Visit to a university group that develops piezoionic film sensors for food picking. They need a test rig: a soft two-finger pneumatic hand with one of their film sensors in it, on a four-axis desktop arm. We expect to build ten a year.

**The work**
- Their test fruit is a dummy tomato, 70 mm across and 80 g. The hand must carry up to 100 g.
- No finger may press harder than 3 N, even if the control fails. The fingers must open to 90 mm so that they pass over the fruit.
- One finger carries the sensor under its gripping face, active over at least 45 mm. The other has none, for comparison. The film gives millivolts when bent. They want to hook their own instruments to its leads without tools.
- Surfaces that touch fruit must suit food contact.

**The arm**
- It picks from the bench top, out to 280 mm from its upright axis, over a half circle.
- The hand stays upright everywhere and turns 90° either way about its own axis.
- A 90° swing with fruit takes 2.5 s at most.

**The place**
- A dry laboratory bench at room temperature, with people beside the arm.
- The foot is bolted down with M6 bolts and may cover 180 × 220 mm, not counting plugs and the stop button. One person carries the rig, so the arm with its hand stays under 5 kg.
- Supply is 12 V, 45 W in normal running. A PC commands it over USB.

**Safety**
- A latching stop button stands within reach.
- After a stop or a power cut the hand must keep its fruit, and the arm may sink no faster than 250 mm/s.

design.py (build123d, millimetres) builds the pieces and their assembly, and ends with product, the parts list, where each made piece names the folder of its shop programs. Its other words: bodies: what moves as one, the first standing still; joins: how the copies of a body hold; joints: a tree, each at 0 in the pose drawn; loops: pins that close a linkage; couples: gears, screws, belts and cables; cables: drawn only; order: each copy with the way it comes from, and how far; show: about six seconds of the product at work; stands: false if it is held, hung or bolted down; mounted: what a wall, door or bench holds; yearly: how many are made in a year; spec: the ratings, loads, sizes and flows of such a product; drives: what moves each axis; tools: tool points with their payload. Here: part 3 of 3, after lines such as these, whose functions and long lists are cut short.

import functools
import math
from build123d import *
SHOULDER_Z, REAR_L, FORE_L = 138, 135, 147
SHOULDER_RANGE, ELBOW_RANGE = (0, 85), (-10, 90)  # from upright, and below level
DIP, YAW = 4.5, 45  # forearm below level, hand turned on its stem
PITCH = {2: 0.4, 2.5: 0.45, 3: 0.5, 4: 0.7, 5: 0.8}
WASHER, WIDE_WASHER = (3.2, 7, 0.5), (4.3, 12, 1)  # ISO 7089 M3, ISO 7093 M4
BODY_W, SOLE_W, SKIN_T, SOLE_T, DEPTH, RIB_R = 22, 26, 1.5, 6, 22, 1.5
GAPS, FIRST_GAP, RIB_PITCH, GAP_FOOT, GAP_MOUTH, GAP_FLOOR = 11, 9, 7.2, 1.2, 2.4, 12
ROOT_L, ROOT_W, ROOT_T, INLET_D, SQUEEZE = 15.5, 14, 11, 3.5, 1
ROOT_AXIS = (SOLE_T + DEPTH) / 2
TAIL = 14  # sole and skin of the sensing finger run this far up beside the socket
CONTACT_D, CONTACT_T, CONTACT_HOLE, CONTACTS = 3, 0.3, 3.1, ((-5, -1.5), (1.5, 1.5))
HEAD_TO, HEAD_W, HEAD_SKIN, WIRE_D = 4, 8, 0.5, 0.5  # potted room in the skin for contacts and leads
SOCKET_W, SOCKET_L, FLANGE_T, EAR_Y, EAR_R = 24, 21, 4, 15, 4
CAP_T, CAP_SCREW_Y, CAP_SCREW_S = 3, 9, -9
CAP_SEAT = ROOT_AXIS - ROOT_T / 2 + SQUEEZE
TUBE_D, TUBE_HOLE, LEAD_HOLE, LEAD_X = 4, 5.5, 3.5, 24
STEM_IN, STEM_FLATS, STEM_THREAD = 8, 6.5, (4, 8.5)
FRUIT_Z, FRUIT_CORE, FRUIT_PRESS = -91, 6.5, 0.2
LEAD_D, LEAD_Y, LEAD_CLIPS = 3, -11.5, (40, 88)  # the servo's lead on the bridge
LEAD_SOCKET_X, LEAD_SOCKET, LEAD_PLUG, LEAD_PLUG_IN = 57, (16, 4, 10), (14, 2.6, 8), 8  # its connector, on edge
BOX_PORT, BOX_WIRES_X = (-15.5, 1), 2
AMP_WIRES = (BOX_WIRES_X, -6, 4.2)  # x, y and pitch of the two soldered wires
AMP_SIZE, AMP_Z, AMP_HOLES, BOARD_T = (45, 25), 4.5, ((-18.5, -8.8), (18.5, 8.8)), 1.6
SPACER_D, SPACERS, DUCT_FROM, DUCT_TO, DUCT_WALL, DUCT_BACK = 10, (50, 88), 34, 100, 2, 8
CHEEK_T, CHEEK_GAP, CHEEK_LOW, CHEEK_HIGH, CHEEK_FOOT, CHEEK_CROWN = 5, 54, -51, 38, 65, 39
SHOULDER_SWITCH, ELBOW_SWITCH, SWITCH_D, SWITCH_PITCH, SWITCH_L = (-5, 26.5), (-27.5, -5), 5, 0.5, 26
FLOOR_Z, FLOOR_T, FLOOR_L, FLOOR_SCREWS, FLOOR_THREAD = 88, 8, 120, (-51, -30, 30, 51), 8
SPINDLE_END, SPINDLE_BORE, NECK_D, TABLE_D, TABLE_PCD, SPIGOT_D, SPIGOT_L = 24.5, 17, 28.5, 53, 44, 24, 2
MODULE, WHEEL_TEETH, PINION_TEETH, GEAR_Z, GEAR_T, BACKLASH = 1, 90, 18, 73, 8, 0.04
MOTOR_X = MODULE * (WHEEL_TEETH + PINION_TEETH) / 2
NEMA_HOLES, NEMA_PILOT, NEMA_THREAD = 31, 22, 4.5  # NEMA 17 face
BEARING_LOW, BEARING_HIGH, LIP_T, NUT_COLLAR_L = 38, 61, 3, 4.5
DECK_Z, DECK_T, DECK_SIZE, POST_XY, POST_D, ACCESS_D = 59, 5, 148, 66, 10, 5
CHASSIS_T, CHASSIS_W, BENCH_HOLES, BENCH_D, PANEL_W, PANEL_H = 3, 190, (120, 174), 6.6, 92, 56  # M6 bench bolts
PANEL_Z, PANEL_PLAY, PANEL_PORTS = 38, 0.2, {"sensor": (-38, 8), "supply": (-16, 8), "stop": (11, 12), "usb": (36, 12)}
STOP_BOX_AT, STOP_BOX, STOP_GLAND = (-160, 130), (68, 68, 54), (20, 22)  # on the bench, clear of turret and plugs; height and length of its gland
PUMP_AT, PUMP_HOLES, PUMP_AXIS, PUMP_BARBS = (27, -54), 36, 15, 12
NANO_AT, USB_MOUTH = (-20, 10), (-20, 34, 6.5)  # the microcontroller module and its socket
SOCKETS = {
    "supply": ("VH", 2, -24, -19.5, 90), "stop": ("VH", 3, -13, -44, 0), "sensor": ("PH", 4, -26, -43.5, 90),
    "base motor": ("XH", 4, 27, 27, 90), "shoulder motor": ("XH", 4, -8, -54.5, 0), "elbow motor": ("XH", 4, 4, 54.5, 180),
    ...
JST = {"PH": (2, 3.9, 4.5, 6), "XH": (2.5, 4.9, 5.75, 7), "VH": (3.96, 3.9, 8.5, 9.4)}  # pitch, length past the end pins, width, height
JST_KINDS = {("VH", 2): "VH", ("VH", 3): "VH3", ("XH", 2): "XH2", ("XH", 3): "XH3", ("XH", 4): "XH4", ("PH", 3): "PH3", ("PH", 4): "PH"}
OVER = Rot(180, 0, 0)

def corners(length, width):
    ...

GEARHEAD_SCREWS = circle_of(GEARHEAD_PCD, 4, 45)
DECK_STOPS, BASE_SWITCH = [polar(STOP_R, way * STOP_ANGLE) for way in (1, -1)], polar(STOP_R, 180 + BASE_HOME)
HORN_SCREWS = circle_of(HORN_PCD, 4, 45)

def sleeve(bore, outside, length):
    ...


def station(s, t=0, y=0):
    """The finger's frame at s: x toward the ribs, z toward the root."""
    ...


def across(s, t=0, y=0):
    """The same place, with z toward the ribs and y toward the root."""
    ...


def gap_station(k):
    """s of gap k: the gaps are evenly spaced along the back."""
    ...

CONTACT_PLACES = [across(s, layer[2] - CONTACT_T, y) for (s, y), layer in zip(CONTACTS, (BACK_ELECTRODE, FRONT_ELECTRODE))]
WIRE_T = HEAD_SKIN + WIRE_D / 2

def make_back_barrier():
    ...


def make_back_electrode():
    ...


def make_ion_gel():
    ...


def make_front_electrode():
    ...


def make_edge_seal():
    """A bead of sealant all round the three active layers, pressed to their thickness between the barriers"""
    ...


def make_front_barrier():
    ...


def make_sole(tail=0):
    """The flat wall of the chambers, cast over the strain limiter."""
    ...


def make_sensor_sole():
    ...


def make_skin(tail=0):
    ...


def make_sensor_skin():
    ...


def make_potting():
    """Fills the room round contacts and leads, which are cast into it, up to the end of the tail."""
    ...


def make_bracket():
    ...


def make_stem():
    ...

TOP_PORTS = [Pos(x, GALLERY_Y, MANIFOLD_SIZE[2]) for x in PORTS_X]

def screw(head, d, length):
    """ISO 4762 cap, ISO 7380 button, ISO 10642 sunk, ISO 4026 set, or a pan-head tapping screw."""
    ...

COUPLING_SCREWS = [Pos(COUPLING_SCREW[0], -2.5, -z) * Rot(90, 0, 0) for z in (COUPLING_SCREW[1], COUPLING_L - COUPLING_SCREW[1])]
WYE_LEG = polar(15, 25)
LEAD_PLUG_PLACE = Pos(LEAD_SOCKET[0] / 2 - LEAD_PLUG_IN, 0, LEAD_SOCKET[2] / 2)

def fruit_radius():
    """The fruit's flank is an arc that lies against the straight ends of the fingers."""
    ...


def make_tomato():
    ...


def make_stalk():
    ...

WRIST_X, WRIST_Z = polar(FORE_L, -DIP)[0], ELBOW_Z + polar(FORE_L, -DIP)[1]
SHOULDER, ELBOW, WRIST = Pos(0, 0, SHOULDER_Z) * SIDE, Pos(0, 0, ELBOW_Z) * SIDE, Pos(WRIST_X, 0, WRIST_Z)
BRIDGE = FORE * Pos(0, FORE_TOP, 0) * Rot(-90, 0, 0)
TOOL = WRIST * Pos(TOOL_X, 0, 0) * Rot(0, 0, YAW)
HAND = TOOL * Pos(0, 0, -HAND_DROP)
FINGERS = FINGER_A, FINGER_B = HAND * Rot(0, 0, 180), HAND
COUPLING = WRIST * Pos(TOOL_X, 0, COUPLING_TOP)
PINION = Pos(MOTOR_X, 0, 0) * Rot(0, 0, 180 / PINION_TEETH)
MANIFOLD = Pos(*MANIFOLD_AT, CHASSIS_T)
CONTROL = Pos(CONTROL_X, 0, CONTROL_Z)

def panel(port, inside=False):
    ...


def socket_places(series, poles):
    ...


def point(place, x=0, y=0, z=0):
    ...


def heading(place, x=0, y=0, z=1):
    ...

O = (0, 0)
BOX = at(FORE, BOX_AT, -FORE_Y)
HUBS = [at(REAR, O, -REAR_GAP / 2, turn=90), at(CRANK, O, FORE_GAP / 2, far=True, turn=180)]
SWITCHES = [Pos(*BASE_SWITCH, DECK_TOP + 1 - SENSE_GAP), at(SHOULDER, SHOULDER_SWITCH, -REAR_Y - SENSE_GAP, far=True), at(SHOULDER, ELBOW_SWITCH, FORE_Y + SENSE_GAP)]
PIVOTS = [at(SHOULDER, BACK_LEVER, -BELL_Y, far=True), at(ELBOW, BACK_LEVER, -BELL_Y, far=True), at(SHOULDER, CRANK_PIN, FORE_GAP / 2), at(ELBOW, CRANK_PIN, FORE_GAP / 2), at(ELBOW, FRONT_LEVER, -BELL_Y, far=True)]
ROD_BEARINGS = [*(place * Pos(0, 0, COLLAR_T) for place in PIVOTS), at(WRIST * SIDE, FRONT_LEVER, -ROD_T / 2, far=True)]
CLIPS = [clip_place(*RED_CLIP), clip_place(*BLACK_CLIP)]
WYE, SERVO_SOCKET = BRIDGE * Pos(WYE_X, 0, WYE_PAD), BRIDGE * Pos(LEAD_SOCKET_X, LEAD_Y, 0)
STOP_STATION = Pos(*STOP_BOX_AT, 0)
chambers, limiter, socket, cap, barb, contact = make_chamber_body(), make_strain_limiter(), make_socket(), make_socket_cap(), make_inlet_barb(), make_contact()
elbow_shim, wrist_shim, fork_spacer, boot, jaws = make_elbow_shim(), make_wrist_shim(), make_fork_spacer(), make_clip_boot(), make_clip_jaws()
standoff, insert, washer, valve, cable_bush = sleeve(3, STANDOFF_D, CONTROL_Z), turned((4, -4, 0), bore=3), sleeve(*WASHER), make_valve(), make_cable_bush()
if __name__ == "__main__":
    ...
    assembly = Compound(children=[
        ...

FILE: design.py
        *[COUPLING * place * screw("cap", 3, 8) for place in COUPLING_SCREWS],  # Coupling screw
        *[place * boot for place in CLIPS[:1]],  # Red boot
        *[place * boot for place in CLIPS[1:]],  # Black boot
        *[place * jaws for place in CLIPS[:1]],  # Red clip
        *[place * jaws for place in CLIPS[1:]],  # Black clip
        HAND * Pos(0, 0, -STEM_IN) * make_stem(),  # Stem-1
        HAND * make_bracket(),  # Bracket-1
        HAND * Pos(0, 0, -STEM_IN) * OVER * sleeve(*WIDE_WASHER),  # Stem washer-1
        HAND * Pos(0, 0, -STEM_IN - WIDE_WASHER[2]) * OVER * screw("button", 4, 8),  # Stem screw-1
        *[finger * station(-SOCKET_L, ROOT_AXIS, y) * OVER * insert for finger in FINGERS for y in (EAR_Y, -EAR_Y)],  # Insert
        FINGER_A * station(-SOCKET_L, ROOT_AXIS) * OVER * socket,  # Dark socket-1
        FINGER_B * station(-SOCKET_L, ROOT_AXIS) * OVER * socket,  # Red socket-1
        FINGER_A * across(CAP_SCREW_S, CAP_SEAT) * Rot(0, 180, 0) * cap,  # Dark cap-1
        FINGER_B * across(CAP_SCREW_S, CAP_SEAT) * Rot(0, 180, 0) * cap,  # Red cap-1
        *[finger * across(CAP_SCREW_S, CAP_SEAT - CAP_T + 2, y) * Rot(0, 180, 0) * screw("pan", 2.2, 9.5) for finger in FINGERS for y in (CAP_SCREW_Y, -CAP_SCREW_Y)],  # Cap screw
        *[finger * station(FLANGE_T - SOCKET_L, ROOT_AXIS, y) * OVER * screw("cap", 3, 8) for finger in FINGERS for y in (EAR_Y, -EAR_Y)],  # Socket screw
        *[finger * station(-ROOT_L, ROOT_AXIS) * barb for finger in FINGERS],  # Inlet barb
        *[finger * chambers for finger in FINGERS],  # Chamber body
        *[finger * limiter for finger in FINGERS],  # Strain limiter
        FINGER_A * make_sole(),  # Sole-1
        FINGER_A * make_skin(),  # Skin-1
        FINGER_B * make_sensor_sole(),  # Sensor sole-1
        FINGER_B * make_back_barrier(),  # Back barrier-1
        FINGER_B * make_back_electrode(),  # Back electrode-1
        FINGER_B * make_ion_gel(),  # Ion gel-1
        FINGER_B * make_front_electrode(),  # Front electrode-1
        FINGER_B * make_edge_seal(),  # Edge seal-1
        FINGER_B * make_front_barrier(),  # Front barrier-1
        *[FINGER_B * place * contact for place in CONTACT_PLACES],  # Contact
        FINGER_B * make_potting(),  # Potting-1
        FINGER_B * make_sensor_skin(),  # Sensor skin-1
        HAND * Pos(0, 0, FRUIT_Z) * make_tomato(),  # Tomato-1
        HAND * Pos(0, 0, FRUIT_Z + fruit_radius() - 3.5) * Rot(0, 0, -YAW) * make_stalk(),  # Stalk-1
    ])


def each(name, *numbers):
    """Copies by number; one number alone stands for 1 up to it."""
    return [f"{name}-{k}" for k in (range(1, numbers[0] + 1) if len(numbers) == 1 else numbers)]


def one(*names):
    return [f"{name}-1" for name in names]


def made(material, finish, *names, **more):
    return {name: {"folder": name.lower().replace(" ", "_"), "material": material, "finish": finish, **more} for name in names}


def bought(what, *names, **more):
    return {name: {"bought": what, **more} for name in names}


def flanged_bearing(kind, size, *grams):
    return {f"{kind} {half} ring": {"bought": f"flanged ball bearing {size}", "finish": "steel", "material": "bearing steel 100Cr6", "grams": mass} for half, mass in zip(("outer", "inner"), grams)}


def thread(d, start, end, male=False, pitch=None):
    return {"male": male, "d": d, "pitch": pitch or PITCH[d], "from": list(start), "to": list(end)}


def axial(d, z0, z1, male=False, pitch=None, points=(O,)):
    return [thread(d, (*xy, z0), (*xy, z1), male, pitch) for xy in points]


ALU, BLACK, SILVER = "aluminium 6061-T6", "black anodised", "aluminium"
M5_PORT = axial(5, 0, -4, male=True)
STEPPER = "NEMA 17 stepper motor 42 x 40, 0.42 Nm 1.2 A"
GEARMOTOR = "planetary gearmotor 3.6 Nm at its keyed 8 mm shaft, 10:1 on a NEMA 17 stepper 42 x 38 of 1.2 A"
SERVO = "standard servo 5 V 1.0 Nm, 180 degrees, metal gears, two ball bearings, 25T spline"
STOP = "emergency stop station, latching 40 mm mushroom, 1 NC 10 A, with gland"
TOMATO = "model tomato 70 mm"

PIECES = {
    # Platinum-cured food grade of about 30 Shore A; the sensor's skin is the same milky rubber, thin enough to see through
    **made("silicone", "#ece4ee rubber", "Chamber body", "Sole", "Sensor sole", "Skin"),
    **made("silicone", "clear", "Sensor skin"),
    **made("fabric", "white fabric", "Strain limiter", flexible=True),
    **made("PET", "clear", "Front barrier", "Back barrier", flexible=True),
    # The electrodes are coated all over with conductive nanotube ink; the gel is a non-woven that is soaked in polymer and ionic liquid.
    # From contact to contact that is about 300 ohms, against the amplifier's 10 megohms.
    **made("PET", "#8c7f92 paint", "Front electrode", "Back electrode", flexible=True),
    **made("fabric", "#d8d2c0 fabric", "Ion gel", flexible=True),
    **made("copper", "gold", "Contact"),
    "Dark socket": {"folder": "socket", "material": "PETG", "finish": "#1c2433 plastic"},
    "Red socket": {"folder": "socket", "material": "PETG", "finish": "#b01820 plastic"},
    "Dark cap": {"folder": "socket_cap", "material": "PETG", "finish": "#1c2433 plastic"},
    "Red cap": {"folder": "socket_cap", "material": "PETG", "finish": "#b01820 plastic"},
    **made("PETG", "#181c24 plastic", "Bracket"),
    **made("PA12", "white plastic", "Amplifier box", "Box lid", "Arm cover", "Turret cover", "Front shell", "Rear shell"),
    **made("PA12", "black plastic", "Bridge"),
    **made("aluminium 7075-T6", BLACK, "Stem", "Servo shaft"),
    **made(ALU, BLACK, "Servo cradle", "Tool holder", "Near forearm plate", "Far forearm plate", "Forearm tie", "Levelling rod", "Rear rod", "Bell crank", "Crank", "Turret floor"),
    **made(ALU, BLACK, "Near cheek", threads=axial(SWITCH_D, 0, CHEEK_T, pitch=SWITCH_PITCH, points=[SHOULDER_SWITCH])),
    **made(ALU, BLACK, "Far cheek", threads=axial(SWITCH_D, 0, CHEEK_T, pitch=SWITCH_PITCH, points=[ELBOW_SWITCH])),
    **made(ALU, SILVER, "Near arm plate", "Far arm plate", "Arm spacer", "Drive hub", "Rod post", "Spindle", "Nut collar", "Bearing housing", "Bearing spacer", "Inner spacer", "Bearing retainer", "Post", "Manifold"),
    **made(ALU, SILVER, "Deck", threads=axial(SWITCH_D, 0, DECK_T, pitch=SWITCH_PITCH, points=[BASE_SWITCH])),
    **made("aluminium 5052-H32", BLACK, "Chassis"),
    **made("aluminium 7075-T6", SILVER, "Base wheel"),
    **made("stainless steel 303", "stainless steel", "Pinion", "Cap pin", "Wrist pin", "Elbow pin", "Pivot bush"),
    **made("brass C360", "brass", "Fork spacer", "Wrist sleeve", "Wrist shim", "Elbow shim", "Short elbow sleeve", "Long elbow sleeve", "Hub spacer"),
    **made("FR4", "green plastic", "Controller board", "Amplifier board"),
    **bought("platinum-cured silicone potting compound", "Potting", finish="clear", material="silicone", grams=0.1),
    **bought("flexible UV-curing edge sealant for barrier films", "Edge seal", finish="clear", material="resin", grams=0.1),
    **bought("ISO7380 M4x8", "Stem screw"),
    **bought("wide washer ISO 7093 M4", "Stem washer", finish="stainless steel", material="stainless steel 304", grams=0.8),
    **bought("ISO10642 M4x12", "Post screw", "Rod post screw", "Spacer screw"),
    **bought("ISO10642 M4x14", "Wheel screw", "Floor screw"),
    **bought("ISO10642 M3x12", "Cheek screw", "Hub screw"),
    **bought("ISO10642 M3x10", "Gearmotor screw"),
    **bought("ISO10642 M3x10", "Wrist screw", finish="stainless steel"),
    **bought("ISO7380 M3x6", "Board screw", "Horn screw"),
    **bought("ISO7380 M3x8", "Cap pin screw"),
    **bought("ISO7380 M3x10", "Housing screw", "Pivot screw"),
    **bought("ISO7380 M5x8", "Elbow screw"),
    **bought("ISO4762 M3x6", "Pump screw"),
    **bought("ISO4762 M3x8", "Shell screw", "Cover screw", "Stepper screw"),
    **bought("ISO4762 M3x8", "Socket screw", finish="stainless steel"),
    **bought("ISO4762 M3x8", "Coupling screw", "Servo screw", finish="blackened steel"),
    **bought("ISO4762 M3x20", "Manifold screw"),
    **bought("ISO4762 M2x4", "Shaft screw"),
    **bought("ISO4762 M2x6", "Box screw", finish="blackened steel"),

    **bought("ISO4762 M2x10", "Tie screw", finish="stainless steel"),
    **bought("ISO4026 M3x4", "Pinion set screw"),
    **bought("ISO4026 M4x8", "Hub set screw"),
    **bought("parallel key DIN 6885 B 2x2x12", "Key", finish="steel", material="steel C45", grams=0.4),
    **bought("TAPPING 2.2x9.5", "Lid screw", "Cap screw", "Bridge screw", "Arm cover screw"),
    **bought("TAPPING 2.2x13", "Y screw"),
    **bought("nylon snap bush for a 12 mm hole", "Cable bush", finish="black plastic", material="PA6", grams=0.3),
    **bought("ribbed nylon push-in bush for a 17 mm bore", "Spindle bush", finish="black plastic", material="PA6", grams=0.6),
    **bought("ISO7089 M3", "Cap pin washer", "Pivot washer"),
    **bought("ISO7089 M3", "Servo washer", finish="blackened steel"),
    **bought("ISO2338 4x20", "Table dowel"),
    **bought("ISO2338 4x12", "Cheek dowel"),
    **bought("ISO2338 6x10", "Link stop pin"),
    **bought("ISO2338 6x16", "Long stop pin"),
    **bought("ISO2338 6x12", "Short stop pin", "Deck stop pin"),
    **bought("ISO4035 M8x1", "Jack nut"),
    **bought("INSERT M3x4", "Insert"),
    **bought("STANDOFF M3x8", "Standoff"),
    **bought("JACK 5.5x2.1", "Supply jack"),
    **bought("BEARING 6805", "Base outer ring", "Base inner ring"),
    **flanged_bearing("Arm", "F688ZZ 8x16x5", 2.8, 1.4), **flanged_bearing("Wrist", "F686ZZ 6x13x5", 2, 1), **flanged_bearing("Rod", "F685ZZ 5x11x5", 1.5, 0.7),
    **bought("tab washer MB5", "Tab washer", finish="steel", material="steel", grams=6),
    **bought("lock nut KM5 M25x1.5", "Lock nut", material="steel", grams=25, threads=axial(25, 0, -7, pitch=1.5)),
    **bought("wing screw M3x10", "Wing screw", finish="blackened steel", grams=3, threads=axial(3, 0, -10, male=True)),
    **bought(STEPPER, "Stepper stator", finish="black paint", grams=210, threads=axial(3, 0, -NEMA_THREAD, points=corners(NEMA_HOLES, NEMA_HOLES))),
    **bought(STEPPER, "Stepper rotor", finish="steel", grams=70),
    **bought(GEARMOTOR, "Gearmotor case", finish="black paint", grams=420, threads=axial(3, 0, -6, points=GEARHEAD_SCREWS)),
    **bought(GEARMOTOR, "Gearmotor output", finish="steel", grams=13),
    **bought(SERVO, "Servo case", finish="black plastic", grams=54),
    **bought(SERVO, "Servo output", finish="brass", grams=2, threads=axial(3, 1.5, 7.5)),
    **bought("servo disc horn 25T, aluminium", "Servo horn", finish=BLACK, material="aluminium", grams=2, threads=axial(2, 0, 2.5, points=HORN_SCREWS)),
    **bought("clamp coupling 18 x 25, bores 6 and 5", "Coupling", finish=BLACK, material="aluminium", grams=14, threads=[thread(3, point(place, z=-3), point(place, z=-8.5)) for place in COUPLING_SCREWS]),
    **bought("inductive proximity switch M5x0.5, 2.5 mm range, 12 V NPN", "Home switch", finish="stainless steel", grams=4, threads=axial(5, 0, -SWITCH_L, male=True, pitch=0.5)),
    **bought("lock nut M5x0.5", "Switch nut", finish="stainless steel", grams=0.7, threads=axial(5, 0, 2.5, pitch=0.5)),
    **bought(STOP, "Stop box", finish="yellow plastic", grams=85),
    **bought(STOP, "Stop button", finish="red plastic", grams=40),
    **bought("GLAND M12", "Gland", finish="black plastic"),
    **bought("gland nut M12x1.5", "Gland nut", finish="black plastic", grams=1, threads=axial(12, 0, 4, pitch=1.5)),
    **bought("socket of a servo extension lead, 3 poles", "Servo socket", finish="black plastic", grams=0.6),
    **bought("servo plug, 3 poles", "Servo plug", finish="black plastic", grams=0.4),
    **bought("USB-C panel socket M12x1 with lead", "USB socket", finish="black plastic", grams=8, threads=axial(12, 0, -9, male=True, pitch=1)),
    **bought("panel nut M12x1", "USB nut", finish="black plastic", grams=1, threads=axial(12, 0, 3, pitch=1)),
    **bought("round panel socket M8, 4 poles", "Sensor socket", finish="nickel", grams=6, threads=axial(8, 0, -9, male=True, pitch=1)),
    **bought("round cable plug M8, 4 poles", "Sensor plug", finish="black plastic", grams=5),
    **bought("diaphragm pressure and vacuum pump 370, 12 V 4 W, -60 to 100 kPa, with foot", "Air pump", finish="light grey plastic", grams=65),
    # Each M5 fitting comes with a gasket under its shoulder, which is left out
    **bought("3/2 solenoid valve for pressure and vacuum, 12 V 1.2 W, M5 and barb", "Fill valve", "Vacuum valve", finish="steel", grams=16, threads=M5_PORT),
    **bought("relief valve 55 kPa, M5", "Relief valve", finish="brass", grams=5, threads=M5_PORT),
    **bought("pressure sensor -100 to 100 kPa, 5 V, M5", "Pressure sensor", finish="black plastic", grams=5, threads=M5_PORT),
    **bought("barb fitting M5 for 4 x 2.5 tube", "Outlet barb", finish="nickel", material="brass", grams=2, threads=M5_PORT),
    **bought("nylon barb connector with collar, for 4 x 2.5 tube", "Inlet barb", finish="white plastic", material="PA6", grams=0.2),
    **bought("push-in Y fitting for 4 mm tube", "Y fitting", finish="black plastic", grams=5),
    **bought("crocodile clip 48 mm with red boot", "Red boot", finish="#a82828 rubber", grams=1),
    **bought("crocodile clip 48 mm with red boot", "Red clip", finish="nickel", grams=2),
    **bought("crocodile clip 48 mm with black boot", "Black boot", finish="black rubber", grams=1),
    **bought("crocodile clip 48 mm with black boot", "Black clip", finish="nickel", grams=2),
    **{name: piece for (series, poles), kind in JST_KINDS.items() for half in ("socket", "plug") for name, piece in bought(f"JST {half} {series}, {poles} poles", f"{kind} {half}", finish="white plastic", grams=0.4).items()},
    **bought(TOMATO, "Tomato", finish="#8e1620 plastic", grams=79, prop=True),
    **bought(TOMATO, "Stalk", finish="#8a9a30 plastic", grams=1, prop=True),
}

HEADERS = {kind: len(socket_places(*size)) for size, kind in JST_KINDS.items()}
BODIES = {
    "base": one("Chassis"),
    "pinion": one("Stepper rotor", "Pinion", "Pinion set screw"),
    "turret": [
        *one("Spindle", "Inner spacer", "Nut collar", "Tab washer", "Lock nut", "Base wheel", "Table dowel", "Turret floor", "Near cheek", "Far cheek", "Rod post", "Rod post screw", "Pivot bush", "Pivot washer", "Pivot screw", "Rod inner ring"),
        *each("Base inner ring", 2), *each("Wheel screw", 4), *each("Floor screw", 4), *each("Cheek screw", 8), *each("Cheek dowel", 4), *each("Long stop pin", 2), *each("Short stop pin", 2), *each("Gearmotor case", 2),
        *each("Gearmotor screw", 8), *each("Turret cover", 2), *each("Cover screw", 8), *each("Home switch", 2, 3), *each("Switch nut", 2, 3), *each("Cable bush", 2), *each("Spindle bush", 2)],
    "rear arm": [*one("Gearmotor output", "Key", "Hub spacer", "Drive hub", "Hub set screw", "Near arm plate", "Far arm plate", "Arm cover"), *each("Hub screw", 3), *each("Arm spacer", 2), *each("Spacer screw", 4),
                 *each("Arm cover screw", 2), *each("Link stop pin", 2), *each("Arm outer ring", 1, 2, 4)],
    "crank": ["Crank-1", "Gearmotor output-2", "Key-2", "Drive hub-2", "Hub set screw-2", *each("Hub screw", 4, 5, 6), "Arm inner ring-4", "Pivot bush-3", "Pivot washer-3", "Pivot screw-3", "Rod inner ring-3"],
    "push rod": ["Rear rod-2", *each("Rod outer ring", 3, 4)],
    "rear levelling rod": ["Rear rod-1", *each("Rod outer ring", 2)],
    "bell crank": ["Bell crank-1", "Arm outer ring-3", *each("Pivot bush", 2, 5), *each("Pivot washer", 2, 5), *each("Pivot screw", 2, 5), *each("Rod inner ring", 2, 5)],
    "front levelling rod": ["Levelling rod-1", *each("Rod outer ring", 5, 6)],
    "forearm": [
        *one("Near forearm plate", "Far forearm plate", "Elbow pin", "Short elbow sleeve", "Long elbow sleeve", "Forearm tie", "Bridge", "Y fitting", "Y screw", "Wrist pin", "Wrist sleeve"),
        *one("Servo socket", "Servo plug", "Amplifier box", "Box lid", "Amplifier board"), "PH socket-2", "PH plug-2", *each("Lid screw", 2), *each("Box screw", 2), *each("Elbow shim", 2), *each("Elbow screw", 2), *each("Arm inner ring", 3),
        *each("Tie screw", 2), *each("Bridge screw", 4), *each("Wrist shim", 2), *each("Wrist screw", 2), *each("Wrist inner ring", 2), "Pivot bush-4", "Pivot washer-4", "Pivot screw-4", "Rod inner ring-4"],
    "wrist": [
        *one("Tool holder", "Cap pin", "Cap pin washer", "Cap pin screw", "Wing screw", "Servo cradle", "Servo case", "Red boot", "Red clip", "Black boot", "Black clip"),
        *each("Fork spacer", 2), *each("Servo screw", 4), *each("Servo washer", 4), *each("Wrist outer ring", 3), "Rod inner ring-6"],
    "hand": [
        *one("Servo output", "Servo horn", "Horn screw", "Servo shaft", "Coupling", "Stem", "Stem washer", "Stem screw", "Bracket", "Dark socket", "Red socket", "Dark cap", "Red cap"), "Wrist inner ring-3",
        *each("Shaft screw", 4), *each("Coupling screw", 2), *each("Insert", 4), *each("Cap screw", 4), *each("Socket screw", 4), *each("Inlet barb", 2)],
    "finger A": one("Chamber body", "Sole", "Strain limiter", "Skin"),
    "finger B": ["Chamber body-2", "Strain limiter-2", *one("Sensor sole", "Back barrier", "Back electrode", "Ion gel", "Front electrode", "Edge seal", "Front barrier", "Potting", "Sensor skin"), *each("Contact", 2)],
    "fruit": one("Tomato", "Stalk"),
}


def pairs(how, *couples):
    return [[a, b, how] for a, b in couples]


# Set screws and the machine screws of the moving links go in with threadlocker; the lock nut takes 10 Nm.
JOINS = [
    # The standoffs are clinched, the inserts melted in with their knurl
    *pairs("press", *((copy, "Chassis-1") for copy in each("Standoff", 4)), *((copy, "Bracket-1") for copy in each("Insert", 4))),
    *pairs("solder", *((copy, "Controller board-1") for kind, count in HEADERS.items() for copy in each(f"{kind} socket", count)), ("PH socket-2", "Amplifier board-1")),
    # The JST plugs hold by their own catches, the round plug by its ring nut; all come off by hand
    *pairs("press", *((f"{kind} plug-{k + 1}", f"{kind} socket-{k + 1}") for kind, count in {**HEADERS, "PH": 2}.items() for k in range(count)), ("Sensor plug-1", "Sensor socket-1")),
    *pairs("press", ("Servo plug-1", "Servo socket-1"), ("Servo socket-1", "Bridge-1")),
    # Outer rings are pressed home on their flange or shoulder, with retaining compound.
    *pairs("press", *zip(each("Base outer ring", 2), 2 * ["Bearing housing-1"])),
    *pairs("press", *zip(each("Arm outer ring", 4), one("Near arm plate", "Far arm plate", "Bell crank", "Far arm plate"))),
    *pairs("press", *zip(each("Rod outer ring", 6), [*each("Rear rod", 1, 1, 2, 2), *each("Levelling rod", 1, 1)])),
    *pairs("press", *zip(each("Wrist outer ring", 3), one("Tool holder", "Tool holder", "Servo cradle"))),
    # These inner rings are push fits, clamped by the lock nut
    *pairs("press", *zip(each("Base inner ring", 2), 2 * ["Spindle-1"])),
    # The horn is pushed onto the servo's spline, whose teeth are left out, and held by its screw
    *pairs("press", ("Servo horn-1", "Servo output-1")),
    *pairs("press", ("Table dowel-1", "Spindle-1"), ("Long stop pin-1", "Base wheel-1"), ("Long stop pin-2", "Far cheek-1")),
    *pairs("press", *zip(each("Short stop pin", 2), 2 * ["Near cheek-1"]), *zip(each("Deck stop pin", 2), 2 * ["Deck-1"]), *zip(each("Spindle bush", 2), 2 * ["Spindle-1"])),
    *pairs("press", *zip(each("Cheek dowel", 4), 4 * ["Turret floor-1"]), *zip(each("Link stop pin", 2), 2 * ["Far arm plate-1"]), ("Stem-1", "Bracket-1")),
    *pairs("snap", *zip(each("Cable bush", 2), one("Near cheek", "Far cheek"))),
    *pairs("clamp", ("Coupling-1", "Servo shaft-1"), ("Coupling-1", "Stem-1")),
    *pairs("clamp", ("Dark socket-1", "Chamber body-1"), ("Red socket-1", "Chamber body-2")),
    *pairs("press", *zip(each("Inlet barb", 2), each("Chamber body", 2))),
    *pairs("overmould", ("Sole-1", "Strain limiter-1"), ("Sensor sole-1", "Strain limiter-2")),
    # Silicone is bonded to silicone with a fresh coat of the same rubber.
    *pairs("glue", ("Chamber body-1", "Sole-1"), ("Skin-1", "Sole-1"), ("Chamber body-2", "Sensor sole-1"), ("Sensor skin-1", "Sensor sole-1")),
    # The gel bonds the electrodes when they are laminated warm; the contacts take silver adhesive, and the sealant joins the barriers.
    *pairs("glue", *zip(SENSOR := ["Strain limiter-2", *one("Back barrier", "Back electrode", "Ion gel", "Front electrode")], SENSOR[1:]), ("Contact-1", "Back electrode-1"), ("Contact-2", "Front electrode-1")),
    *pairs("glue", ("Edge seal-1", "Back barrier-1"), ("Front barrier-1", "Edge seal-1"), ("Potting-1", "Sensor skin-1")),
]

Y_AXIS, FLEX_S = [0, 1, 0], 4


def hinge(name, on, moves, place, axis=Y_AXIS, **more):
    return {"name": name, "type": "hinge", "on": on, "moves": moves, "at": point(place), "axis": axis, **more}


def pin(a, b, place):
    return {"between": [a, b], "at": point(place), "axis": Y_AXIS}


JOINTS = [
    hinge("base", "base", "turret", Pos(0, 0, BEARING_HIGH), [0, 0, 1], range=[-90, 90]),
    hinge("base motor", "base", "pinion", Pos(MOTOR_X, 0, DECK_Z), [0, 0, 1]),
    # Shoulder and elbow share their range: the controller and two pins keep the angle between the links within LINK_RANGE
    hinge("shoulder", "turret", "rear arm", SHOULDER, range=list(SHOULDER_RANGE), after={"elbow": 35}),
    hinge("elbow", "turret", "crank", SHOULDER, range=[end - DIP for end in ELBOW_RANGE], after={"shoulder": 40}),
    hinge("forearm pivot", "rear arm", "forearm", ELBOW),
    hinge("push rod pivot", "crank", "push rod", PIVOTS[2]),
    hinge("rear rod pivot", "turret", "rear levelling rod", PIVOTS[0]),
    hinge("bell crank pivot", "forearm", "bell crank", ELBOW),
    hinge("front rod pivot", "bell crank", "front levelling rod", PIVOTS[4]),
    hinge("wrist pivot", "forearm", "wrist", WRIST),
    hinge("tool", "wrist", "hand", TOOL, [0, 0, 1], range=[-90 - YAW, 90 - YAW]),
    # A finger bends along its whole length. A degree of this hinge is two of curl: -26 is straight, 10 a curl of 72
    *(hinge(name, "hand", name, finger * station(FLEX_S, SKIN_T), heading(finger, 0, 1, 0), range=[-34, 10], flexes=body) for name, finger, body in zip(("finger A", "finger B"), FINGERS, each("Chamber body", 2))),
    {"name": "fruit", "type": "slide", "on": "hand", "moves": "fruit", "at": point(HAND, z=FRUIT_Z), "axis": [0, 0, -1], "range": [0, 70], "loose": True, "after": {"finger A": -26, "finger B": -26}},
]
LOOPS = [pin("push rod", "forearm", PIVOTS[3]), pin("rear levelling rod", "bell crank", PIVOTS[1]), pin("front levelling rod", "wrist", ROD_BEARINGS[5])]

ABOVE, BELOW, NEAR, FAR, FRONT, BACK = [0, 0, 1], [0, 0, -1], [0, -1, 0], [0, 1, 0], [1, 0, 0], [-1, 0, 0]


def put(copies, way=None, travel=30):
    copies = [copies] if isinstance(copies, str) else copies
    return {"put": copies, "from": way, "travel": travel} if way else {"put": copies}


def group(name, way, travel, *steps):
    return [{"group": name, "steps": list(steps)}, put("@" + name, way, travel)]


def bearing(kind, *numbers):
    return [f"{kind} {half} ring-{k}" for k in numbers for half in ("outer", "inner")]


def finger_steps(k, finger, colour, layers):
    """The chamber body is clamped in its socket, bonded to its finished sole, and screwed to the bracket."""
    inward, down, face = heading(finger * station(0), -1, 0, 0), heading(finger * station(0), 0, 0, -1), heading(finger, -1, 0, 0)
    return [
        *group(
            f"{colour} finger", down, 30, put(f"Chamber body-{k}"), put(f"Inlet barb-{k}", heading(finger * station(0))), put(f"{colour} socket-1", heading(finger * station(0))),
            put(f"{colour} cap-1", inward, 15), put(each("Cap screw", 2 * k - 1, 2 * k), inward, 10),
            *group(f"{colour} sole", face, 20, put(f"Strain limiter-{k}"), put(layers[0], heading(finger, 1, 0, 0)), *({"put": [layer], "in_place": "poured"} if layer in one("Edge seal", "Potting") else put(layer, face) for layer in layers[1:]))),
        put(each("Socket screw", 2 * k - 1, 2 * k), down, 10)]


def plugs(*names):
    """The plugs of these sockets on the controller."""
    kinds = {name: JST_KINDS[series, poles] for name, (series, poles, *_) in SOCKETS.items()}
    return [f"{kinds[name]} plug-{[other for other in kinds if kinds[other] == kinds[name]].index(name) + 1}" for name in names]


def plug_in(way, *names):
    """In from the side under the deck's edge, then down."""
    return {"put": plugs(*names), "path": [[0, 0, 9], [0, way * 35, 0]]}


NEAR_LEADS, FAR_LEADS = ("shoulder motor", "shoulder switch", "servo"), ("elbow motor", "elbow switch")
# The drivers' current is set before the deck goes on. The arm's leads are threaded down the spindle, get their plugs and are plugged in; the shells close last.
ORDER = [
    put("Chassis-1"), put(each("Standoff", 4), BELOW, 10), put(each("Post", 4), ABOVE), put(each("Post screw", 1, 3, 5, 7), BELOW, 14),
    *group("controller", ABOVE, 70, put("Controller board-1"), put([copy for kind, count in HEADERS.items() for copy in each(f"{kind} socket", count)], ABOVE)),
    put(each("Board screw", 4), ABOVE), put(plugs(*(name for name in SOCKETS if name not in NEAR_LEADS + FAR_LEADS)), ABOVE),
    put(one("Gland", "USB socket", "Supply jack", "Sensor socket"), BACK), put([*one("Gland nut", "USB nut"), *each("Jack nut", 2)], FRONT),
    put("Air pump-1", ABOVE, 70), put(each("Pump screw", 2), ABOVE),
    *group("air block", ABOVE, 70, put("Manifold-1"), put("Fill valve-1", FRONT), put(one("Outlet barb", "Vacuum valve"), NEAR), put(one("Pressure sensor", "Relief valve"), ABOVE)),
    put(each("Manifold screw", 2), ABOVE),
    *group(
        "base drive", ABOVE, 60, put("Deck-1"), put(each("Deck stop pin", 2), ABOVE), put("Bearing housing-1", ABOVE, 40), put(bearing("Base", 1), ABOVE, 40), put(one("Bearing spacer", "Inner spacer"), ABOVE), put(bearing("Base", 2), ABOVE),
        put("Bearing retainer-1", ABOVE), put(each("Housing screw", 4), ABOVE), put("Home switch-1", BELOW), put("Switch nut-1", BELOW),
        put(one("Stepper stator", "Stepper rotor"), BELOW), put(each("Stepper screw", 4), ABOVE),
        *group("spindle", ABOVE, 60, put("Spindle-1"), put(["Table dowel-1", "Spindle bush-2"], ABOVE), put("Spindle bush-1", BELOW), put("Base wheel-1", BELOW, 60), put([*each("Wheel screw", 4), "Long stop pin-1"], BELOW)),
        put("Nut collar-1", BELOW), put("Tab washer-1", BELOW), put("Lock nut-1", BELOW), put("Pinion-1", ABOVE), put("Pinion set screw-1", heading(PINION, 1, 0, 0), 10)),
    put(each("Post screw", 2, 4, 6, 8), ABOVE),
    *group("floor", ABOVE, 30, put("Turret floor-1"), put(each("Cheek dowel", 2), NEAR), put(each("Cheek dowel", 3, 4), FAR)), put(each("Floor screw", 4), ABOVE),
    *group(
        "shoulder drive", NEAR, 30, put("Near cheek-1"), put(one("Gearmotor case", "Gearmotor output"), NEAR), put([*each("Gearmotor screw", 4), *each("Short stop pin", 2), "Rod post-1"], FAR),
        put(["Rod post screw-1", "Home switch-2", "Cable bush-1"], NEAR), put("Switch nut-2", NEAR)),
    put(each("Cheek screw", 4), NEAR), put("Hub spacer-1", FAR), put("Key-1", BACK, 10),
    *group("near arm side", FAR, 60, put("Near arm plate-1"), put(bearing("Arm", 1), NEAR), put(["Drive hub-1", *each("Arm spacer", 2)], FAR), put([*each("Hub screw", 3), *each("Spacer screw", 2)], NEAR)),
    put("Hub set screw-1", BACK, 12),
    *group(
        "forearm", FAR, 60, put("Near forearm plate-1"), put(one("Elbow pin", "Forearm tie", "Bridge", "Wrist pin"), FAR, 50),
        put(["Elbow shim-1", "Tie screw-1", "Wrist screw-1", *each("Bridge screw", 2)], NEAR), put(["Short elbow sleeve-1", "Wrist shim-1"], FAR, 50),
        *group(
            "levelling", FAR, 50,
            put("Tool holder-1"), put(bearing("Wrist", 1), NEAR), put("Wrist sleeve-1", FAR), put(bearing("Wrist", 2), FAR),
            *group("front rod", ABOVE, 30, put("Levelling rod-1"), put(bearing("Rod", 5, 6), FAR), put("Pivot bush-5", NEAR)),
            put(each("Fork spacer", 2), ABOVE), put("Cap pin-1", NEAR), put("Cap pin washer-1", FAR), put("Cap pin screw-1", FAR),
            *group("bell crank", NEAR, 20, put("Bell crank-1"), put(bearing("Arm", 3), NEAR)), put("Pivot washer-5", FAR), put("Pivot screw-5", FAR)),
        put(["Long elbow sleeve-1", "Wrist shim-2"], FAR), put("Far forearm plate-1", FAR), put(["Elbow shim-2", "Tie screw-2", "Wrist screw-2", *each("Bridge screw", 3, 4)], FAR)),
    put("Elbow screw-1", NEAR),
    *group("rear rod", BACK, 60, put("Rear rod-1"), put(bearing("Rod", 1, 2), FAR), put(each("Pivot bush", 2), NEAR)),
    put(each("Pivot washer", 2), FAR, 5), put(each("Pivot screw", 2), FAR, 11),
    *group(
        "crank", BACK, 80, put("Crank-1"), put("Drive hub-2", NEAR), put(each("Hub screw", 4, 5, 6), FAR), put("Key-2", NEAR, 15),
        *group("push rod", NEAR, 20, put("Rear rod-2"), put(bearing("Rod", 3, 4), NEAR), put(each("Pivot bush", 3, 4), FAR)), put("Pivot washer-3", NEAR), put("Pivot screw-3", NEAR)),
    put("Pivot washer-4", NEAR, 5), put("Pivot screw-4", NEAR, 11),
    *group("far arm side", FAR, 30, put("Far arm plate-1"), put([*bearing("Arm", 2, 4), *each("Link stop pin", 2)], FAR)), put([*each("Spacer screw", 3, 4), "Elbow screw-2"], FAR),
    *group(
        "elbow drive", FAR, 40, put("Far cheek-1"), put(["Gearmotor case-2", "Gearmotor output-2"], FAR), put([*each("Gearmotor screw", 5, 6, 7, 8), "Long stop pin-2"], NEAR),
        put(["Home switch-3", "Cable bush-2"], FAR), put("Switch nut-3", FAR)),
    put(each("Cheek screw", 5, 6, 7, 8), FAR), put("Hub set screw-2", heading(HUBS[1], 1, 0, 0), 12),
    put("Arm cover-1", FRONT, 40), put("Arm cover screw-1", NEAR), put("Arm cover screw-2", FAR),
    {"put": one("Servo socket"), "path": [[14 * way for way in heading(BRIDGE, 1, 0, 0)], [0, 0, 20]]}, put("Y fitting-1", heading(WYE)), put("Y screw-1", heading(WYE)),
    *group("amplifier", NEAR, 20, put("Amplifier box-1"), *group("amplifier board", FAR, 20, put("Amplifier board-1"), put("PH socket-2", NEAR)), put("Box lid-1", FAR), put(each("Lid screw", 2), FAR)),
    put([*each("Box screw", 2), "PH plug-2"], NEAR),
    *group(
        "tool drive", FRONT, 30, put("Servo cradle-1"), put(bearing("Wrist", 3), ABOVE),
        *group("servo", ABOVE, 50, put(one("Servo case", "Servo output")), put("Servo horn-1", BELOW), put("Horn screw-1", BELOW), put("Servo shaft-1", BELOW), put(each("Shaft screw", 4), BELOW)),
        put(each("Servo washer", 1, 3), NEAR, 10), put(each("Servo washer", 2, 4), FAR, 10), put(each("Servo screw", 4), ABOVE, 40), put("Coupling-1", BELOW), put("Coupling screw-1", NEAR)),
    put("Wing screw-1", BELOW, 12), put("Servo plug-1", heading(SERVO_SOCKET, 1, 0, 0), 10),
    plug_in(-1, *NEAR_LEADS), plug_in(1, *FAR_LEADS),
    put("Front shell-1", FRONT, 90), put("Rear shell-1", BACK, 110), put(each("Shell screw", 4), ABOVE), put("Sensor plug-1", BACK), put(one("Stop box", "Stop button"), ABOVE),
    put("Turret cover-1", NEAR, 75), put(each("Cover screw", 4), NEAR, 75), put("Turret cover-2", FAR, 75), put(each("Cover screw", 5, 6, 7, 8), FAR, 75),
    *group(
        "hand", BELOW, 20, put("Bracket-1"), put(each("Insert", 2), heading(FINGER_A * station(0), 0, 0, -1)), put(each("Insert", 3, 4), heading(FINGER_B * station(0), 0, 0, -1)),
        put("Stem-1", ABOVE), put("Stem washer-1", BELOW), put("Stem screw-1", BELOW),
        *finger_steps(1, FINGER_A, "Dark", one("Sole", "Skin")), *finger_steps(2, FINGER_B, "Red", ["Sensor sole-1", *SENSOR[1:], "Edge seal-1", each("Contact", 2), *one("Front barrier", "Sensor skin", "Potting")])),
    put("Coupling screw-2", NEAR),
    put(one("Red boot", "Red clip"), NEAR), put(one("Black boot", "Black clip"), NEAR), put(one("Tomato", "Stalk"), heading(HAND, 0, -1, 0), 70),
]

# Rails
# 12 V from a 7 A desk supply: jack, "supply" plug, 5 A fuse; it feeds the controller and the three home switches.
# 12 V drive rail, 3.8 A at the peak: from the fuse through the stop button, which stands on the bench on its lead ("stop" plug). Pressing the button cuts all that follows.
#   Three DRV8825 drivers with heat sinks, 1.2 A a phase: "base motor", "shoulder motor" and "elbow motor" plugs, four cores of 0.2 mm2 each.
#   Three transistor switches with diodes: "pump" 0.35 A, "fill valve" 0.1 A, "vacuum valve" 0.1 A.
#   5 V, 2 A converter: "servo" plug, with the servo's pulse on its third core.
# 5 V, 60 mA from the controller: "pressure" plug (analogue input) and "sensor" plug (I2C), on to the panel socket, the black cable and the amplifier.
# Home switches: "base switch", "shoulder switch" and "elbow switch" plugs, open collector on pulled-up inputs.
#   Two relays of 9 mA, switched by the controller. When they drop (stop button, power cut, reset), their resting contacts short the windings of shoulder and elbow motor.
# The film sensor makes its own millivolts: two leads, two crocodile clips, red and black wire, amplifier input.
# Air: the fill valve lies in the pump's outlet, the vacuum valve in its inlet; from their manifold one tube climbs to the Y fitting, and one goes to each finger.
#   Grip: fill valve on, the pump draws from the room, 45 kPa. Open: vacuum valve on, the pump blows into the room.
#   The chambers' walls touch at -12 kPa and the finger opens on, by 1.1 degrees a kPa: straight at -35 kPa, the end of its range at -52.
#   Hold: both off, which shuts the air in, so that the fingers keep the fruit at a stop.
# Leads with several cores are one cable each. Tie straps at the arm's spacers and inside the box's wall, which take the pull, are left out
def on(body, place, *points):
    """Points of a cable in a frame; three more numbers give its direction there."""
    return [(body, point(place, *p[:3]), heading(place, *p[3:]) if len(p) > 3 else None) for p in points]


def plug(name, along=0):
    series, _, x, y, turn = SOCKETS[name]
    return on("base", CONTROL * Pos(x, y, BOARD_T) * Rot(0, 0, turn), (along, 0, 2 + JST[series][3], 0, 0, -1))


def cable(d, finish, *runs):
    stops = [stop for run in runs for stop in run]
    spots = [Vector(stop[1]) for stop in stops]
    legs = [(b - a).normalized() for a, b in zip(spots, spots[1:])]
    ways = [list((a + b).normalized()) for a, b in zip([legs[0], *legs], [*legs, legs[-1]])]
    return {"d": d, "finish": finish, "through": [[body, spot, way or smooth] for (body, spot, way), smooth in zip(stops, ways)]}


def in_base(*points):
    return on("base", Pos(), *points)


def on_turret(*points):
    return on("turret", Pos(), *points)


def at_wrist(*points):
    return on("wrist", WRIST, *points)


def down_spindle(x, y):
    return on_turret((x, y, FLOOR_Z + FLOOR_T, 0, 0, -1)) + in_base((x, y, SPINDLE_END, 0, 0, -1))


def down_rear_arm(y):
    return on("rear arm", Pos(), (9.3, y, SHOULDER_Z + DUCT_TO, 0, 0, -1), (10.5, y, SHOULDER_Z + DUCT_FROM, 0, 0, -1))


def from_pump(way):
    return on("base", Pos(*PUMP_AT, CHASSIS_T + PUMP_AXIS), (31, 0, way * PUMP_BARBS / 2, 1, 0, 0))


def to_barb(finger):
    return on("hand", finger * station(-ROOT_L, ROOT_AXIS), (0, 0, 16, 0, 0, -1), (0, 0, 9.5, 0, 0, -1))


def from_contact(k):
    s, side = CONTACTS[k]
    return on("hand", FINGER_B * station(0), (WIRE_T, side, -s + 1.4, 0, 0, 1), (WIRE_T, side, TAIL - 3, 0, 0, 1), (WIRE_T, side / 4, TAIL + 1, 0, 0, 1)) + on("hand", FINGER_B, (LEAD_X, side / 4, -9, 0, 0, 1), (LEAD_X, side / 4, 4, 0, 0, 1))


JACKET, TUBE, RED = "black rubber", "clear", "#c02020 rubber"
ARM = ELBOW * Rot(0, 0, -DIP) * Rot(-90, 0, 0)  # the forearm's frame with z up
CABLES = [
    # Pump's outlet to the fill valve
    cable(TUBE_D, TUBE, from_pump(-1), in_base((71, -41, 12, 0, 1, 0), (71, 34, 12, 0, 1, 0), (58, 47, 12, -1, 0, 0))),
    # Pump's inlet to the vacuum valve
    cable(TUBE_D, TUBE, from_pump(1), in_base((71, -41, 24, 0, 1, 0), (58, -28, 23, -1, 0, -0.15), (38, -27, 17, -1, 0.1, -0.3), (18, -6, 12, 0, 1, 0), (18, 14, 12, 0, 1, 0))),
    # Manifold up the arm to the Y fitting
    cable(TUBE_D, TUBE, on("forearm", WYE, (-14, 0, 3, -1, 0, 0)), on("forearm", ARM, (36, 3, 55, -1, 0.4, 0), (19, 8, 36, -0.2, 0, -1), (16, 8, 8, -0.2, 0, -1)),
          down_rear_arm(8), on_turret((22, 2, 140, 0, 0, -1), (12, 3, 114)), down_spindle(4.5, 3), in_base((4.5, 16, 12, 0, 1, 0), (4.5, 30, 12, 0, 1, 0))),
    # Y fitting to the dark finger
    cable(TUBE_D, TUBE, on("forearm", WYE, (WYE_LEG[0], -WYE_LEG[1], 3, WYE_LEG[0], -WYE_LEG[1], 0)), at_wrist((-40, -14, 76), (-10, -14, 95), (20, -14, 78), (36, -14, 46),
          (46, -14, 28), (49.5, -14, 8), (48, -14.5, -14)), to_barb(FINGER_A)),
    # Y fitting to the red finger
    cable(TUBE_D, TUBE, on("forearm", WYE, (*WYE_LEG, 3, *WYE_LEG, 0)), at_wrist((-25, 10, 72), (20, 2, 84), (58, -10, 69), (73.5, -13, 42), (80, -13, 14),
          (82, -13.6, -12), (82.5, 0, -27)), to_barb(FINGER_B)),
    # Servo to its plug on the bridge
    cable(LEAD_D, JACKET, at_wrist((48, 0, 38, -1, 0, 0), (33, -3, 47), (14, -4, 72), (-14, -5, 76), (-36, -7, 60)), on("forearm", ARM, (LEAD_CLIPS[1] + 2, LEAD_Y, 53.7, -1, 0, 0)),
          on("forearm", SERVO_SOCKET * LEAD_PLUG_PLACE, (LEAD_PLUG[0], 0, 0, -1, 0, 0))),
    # The servo's extension lead
    cable(LEAD_D, JACKET, on("forearm", SERVO_SOCKET, (-LEAD_SOCKET[0] / 2, 0, 3, -1, 0, 0)), on("forearm", ARM, (LEAD_CLIPS[0] - 1, LEAD_Y, 53.7, -1, 0, 0), (21, -11.5, 38, -0.2, 0, -1), (16, -11.5, 8, -0.2, 0, -1)),
          down_rear_arm(-8), on_turret((7, -6, 132), (5, -4, 108)), down_spindle(4.5, -3), in_base((6, -13, 13, 0, -1, 0), (4, -27, 17), (-5, -38, 23), (-12, -47, 33), (-19, -52, 35)), plug("servo")),
    # Shoulder motor
    cable(3, JACKET, on_turret((0, -86, 108, 0, 1, 0), (0, -26, 108, 0, 1, 0)), down_spindle(0, -6), in_base((0, -15, 15, 0, -1, 0), (-4, -26, 23), (-16, -33, 36), (-38, -47, 41)),
          plug("shoulder motor")),
    # Elbow motor
    cable(3, JACKET, on_turret((0, 86, 108, 0, -1, 0), (0, 26, 108, 0, -1, 0)), down_spindle(0, 6), in_base((0, 15, 15, 0, 1, 0), (-2, 26, 23), (-11, 34, 39), (-28, 48, 42)),
          plug("elbow motor")),
    # Shoulder switch
    cable(2.5, JACKET, on("turret", SWITCHES[1], (0, 0, -SWITCH_L, 0, 0, -1)), on_turret((-15, -62, 162, -1, 0, -0.1), (-23, -60, 155, -0.3, 0.5, -1), (-18, -52, 130),
          (-4, -44, 110), (-3, -37, 107, 0, 1, 0), (-3, -24, 107, 0, 1, 0)), down_spindle(-4.6, -3), in_base((-5, -12, 16, 0, -1, 0), (-9, -24, 21), (-18, -36, 29), (-30, -49, 33)),
          plug("shoulder switch")),
    # Elbow switch
    cable(2.5, JACKET, on("turret", SWITCHES[2], (0, 0, -SWITCH_L, 0, 0, -1)), on_turret((-26, 55, 122, 0.3, 0, -1), (-13, 50, 109), (-3, 37, 107, 0, -1, 0),
          (-3, 24, 107, 0, -1, 0)), down_spindle(-4.6, 3), in_base((-5, 12, 14, 0, 1, 0), (-7, 25, 17), (-9, 34, 26), (-17, 49, 32)), plug("elbow switch")),
    # Base switch
    cable(2.5, JACKET, on("base", SWITCHES[0], (0, 0, -SWITCH_L, 0, 0, -1)), in_base((-10, -36, 30, -1, 0.3, 0), (-28, -27, 34), (-46, -21, 33)), plug("base switch")),
    # Base motor
    cable(3, JACKET, in_base((MOTOR_X, 26, 25, 0, 1, 0), (42, 37, 28, -1, 0, 0.5), (11, 32, 30), (-7, 29, 30)), plug("base motor")),
    # Pump, plus
    cable(1.3, RED, in_base((-1, -60, 18, -1, 0, 0), (-7, -57, 22), (-12, -49, 25)), plug("pump", -1.25)),
    # Pump, minus
    cable(1.3, JACKET, in_base((-1, -48, 18, -1, 0, 0), (-7, -46, 21), (-11, -43.5, 24)), plug("pump", 1.25)),
    # Fill valve
    cable(2, JACKET, in_base((44, 47, 19, 0, 0, 1), (34, 55, 32), (5, 60, 36, -1, 0, 0), (-16, 52, 38)), plug("fill valve")),
    # Vacuum valve
    cable(2, JACKET, in_base((18, 24, 19, 0, 0, 1), (18, 26, 35), (10, 30, 46), (-6, 31, 48), (-19, 32, 42)), plug("vacuum valve")),
    # Pressure sensor
    cable(2.5, JACKET, on("base", MANIFOLD * TOP_PORTS[0], (0, 0, 14, 0, 0, 1)), in_base((-11, 43, 41)), plug("pressure")),
    # Supply jack
    cable(3, JACKET, on("base", panel("supply"), (0, 0, -13, 0, 0, -1)), in_base((-53, -17, 47), (-56, -26, 56), (-68, -32, 50), (-66, -20, 25)), plug("supply")),
    # Stop button, two cores of 0.75 mm2
    cable(5, JACKET, on("base", STOP_STATION, (0, -STOP_BOX[1] / 2 - STOP_GLAND[1], STOP_GLAND[0], 0, -1, 0)), in_base((-163, 45, 18), (-145, 15, 30)),
          on("base", panel("stop"), (0, 0, 22, 0, 0, -1), (0, 0, -8, 0, 0, -1)), in_base((-48, 2, 41), (-42, -18, 44), (-48, -37, 41)), plug("stop")),
    # Sensor socket
    cable(2.5, JACKET, on("base", panel("sensor"), (0, 0, -14, 0, 0, -1)), in_base((-56, -37, 47, 0, 0, 1), (-63, -42, 55), (-71, -49, 42)), plug("sensor")),
    # USB socket
    cable(3, JACKET, on("base", panel("usb"), (0, 0, -14, 0, 0, -1)), in_base((-44, 38, 40), (-38, 51, 31), (-60, 57, 26)), on("base", CONTROL, (*USB_MOUTH, 0, -1, 0))),
    # Amplifier to the sensor plug; its loop on the bench lets it follow round the turret at full reach
    cable(3.5, JACKET, on("forearm", BOX, (*BOX_PORT, 14.1, 0, 0, 1)), on("forearm", Pos(), (93.7, -48, 285), (87.5, -54, 276)), on("turret", Pos(), (80, -60, 264),
          (74, -70, 243), (71.5, -85, 215), (72.5, -100, 176), (69.5, -108, 141), (56.5, -112, 98)), in_base((20, -125, 30), (-40, -125, 2, -1, 0, 0), (-120, -155, 2),
          (-200, -160, 2), (-225, -95, 2, 0.2, 1, 0), (-170, -44, 18), (-111, -38, PANEL_Z, 1, 0, 0))),
    # Amplifier to the red clip
    cable(1.6, RED, on("forearm", BOX, (BOX_WIRES_X + AMP_WIRES[2] / 2, AMP_WIRES[1], AMP_Z + BOARD_T + 0.8, 0, -1, 0.5), (BOX_WIRES_X + 1.2, -15, 9.5, 0, -1, 0)),
          at_wrist((-26, -28, 1), (-17.6, -28, -10.8), (-6.6, -28, -20.3), (12.4, -28, -27.2), (28.6, -29, -24.7), (41, -30, -19), (48, -26, -16), (50, -21, -24),
          (50.7, -21, -38.6), (56, -22, -47.5), (65, -23, -44.5)), on("wrist", CLIPS[0], (0, 0, 0, 0, 0, 1))),
    # Amplifier to the black clip
    cable(1.6, JACKET, on("forearm", BOX, (BOX_WIRES_X - AMP_WIRES[2] / 2, AMP_WIRES[1], AMP_Z + BOARD_T + 0.8, 0, -1, 0.5), (BOX_WIRES_X - 1.2, -15, 9.5, 0, -1, 0)),
          at_wrist((-30, -27, -1.2), (-25, -24, -10), (-15.4, -19, -17), (-4.4, -11, -17.7), (13, 9, -16.5), (26, 18, -7), (44, 16, 10), (57, 14, 36), (55, 4, 54),
          (47, -10, 60), (37, -21, 58), (34, -24, 49), (41, -24, 39)), on("wrist", CLIPS[1], (0, 0, 0, 0, 0, 1))),
    # Sleeve over both sensor leads, from the finger up through the bracket
    cable(2.4, "#e8d8e0 rubber", on("hand", FINGER_B * station(0), (WIRE_T, 0, TAIL, 0, 0, 1)), on("hand", FINGER_B, (LEAD_X, 0, -9, 0, 0, 1), (LEAD_X, 0, 4, 0, 0, 1))),
    # Back electrode to the black clip, with slack for the hand's turn
    cable(WIRE_D, RED, from_contact(0), at_wrist((77, 17, -27), (76, 8, -20), (75, -1, -27), (75, -10, -31), (78, -16, -22), (80.5, -19, -15)), on("wrist", CLIPS[1], (0, 0, 48, 0, 0, -1))),
    # Front electrode to the red clip
    cable(WIRE_D, JACKET, from_contact(1), at_wrist((80, 12, -32), (87, 0, -24), (88, -11, -16), (90, -13, -3), (95, -14, 16), (98, -17, 23.5), (102.5, -19, 20),
          (102, -20, 13)), on("wrist", CLIPS[0], (0, 0, 48, 0, 0, -1))),
]


def reach(out, down):
    """Shoulder and elbow angles that carry the hand so far outward and downward."""
    x, z = WRIST_X + out, WRIST_Z - SHOULDER_Z - down
    far = math.hypot(x, z)
    rear = math.atan2(z, x) + math.acos((far**2 + REAR_L**2 - FORE_L**2) / (2 * far * REAR_L))
    fore = math.atan2(z - REAR_L * math.sin(rear), x - REAR_L * math.cos(rear))
    return {"shoulder": round(90 - math.degrees(rear), 1), "elbow": round(-math.degrees(fore) - DIP, 1)}


def fingers(angle):
    return {"finger A": angle, "finger B": angle}


FALL, RISE, OUT = 4, 60, 40
SET_DOWN = point(HAND, z=FRUIT_Z)[2] - fruit_radius() - FALL
SHOW = [
    {"move": {"base": 45, "tool": -90, **reach(OUT, SET_DOWN)}, "seconds": 1.5},
    {"move": fingers(-26), "seconds": 0.7},
    {"move": {**reach(OUT, SET_DOWN - RISE), "fruit": FALL + RISE}, "seconds": 0.8},
    {"move": {**reach(OUT, SET_DOWN), "fruit": 0}, "seconds": 0.8},
    {"move": fingers(0), "seconds": 0.7},
    {"move": {"base": 0, "tool": 0, **reach(0, 0)}, "seconds": 1.5},
]

product = {
    "name": "Soft two-finger pneumatic hand with a film sensor, on a four-axis desktop arm",
    "yearly": 10,
    "pieces": PIECES,
    "bodies": BODIES,
    "joins": JOINS,
    "joints": JOINTS,
    "loops": LOOPS,
    "couples": [{"follows": "base motor", "drive": "base", "ratio": -WHEEL_TEETH / PINION_TEETH, "between": ["Pinion-1", "Base wheel-1"]}],
    "drives": [
        {"joint": "base", "by": one("Stepper stator", "Stepper rotor"), "rated": 1.4, "peak": 1.9, "speed": 60},
        {"joint": "shoulder", "by": one("Gearmotor case", "Gearmotor output"), "rated": 2.8, "peak": 3.6, "speed": 60},
        {"joint": "elbow", "by": ["Gearmotor case-2", "Gearmotor output-2"], "rated": 2.8, "peak": 3.6, "speed": 60},
        {"joint": "tool", "by": one("Servo case", "Servo output"), "rated": 0.3, "peak": 1.0, "speed": 300},
        *({"joint": name, "by": [f"Inlet barb-{k}", f"Chamber body-{k}"], "rated": 0.105, "peak": 0.13, "speed": 40} for k, name in ((1, "finger A"), (2, "finger B"))),
    ],
    "tools": [{"on": "Bracket-1", "at": point(HAND, z=FRUIT_Z), "payload_kg": 0.1}],
    "cables": CABLES,
    "order": ORDER,
    "show": SHOW,
    "stands": False,
    "mounted": ["Chassis-1"],
    "spec": {
        "grams": 3830,
        "volts": 12,
        "watts": 45,
        "loads": [{"in": "Manifold-1", "bar": 1}, {"on": "Bracket-1", "newtons": 2.5, "way": BELOW, "at": point(HAND, z=FRUIT_Z)}],  # all that the pump gives; hand and payload
        "flows": [{"of": "air", "bar": 0.55, "in": point(finger * station(-ROOT_L - 9, ROOT_AXIS)), "out": point(finger * station(gap_station(GAPS - 1.5), ROOT_AXIS)), "bore": 1} for finger in FINGERS],
    },
}
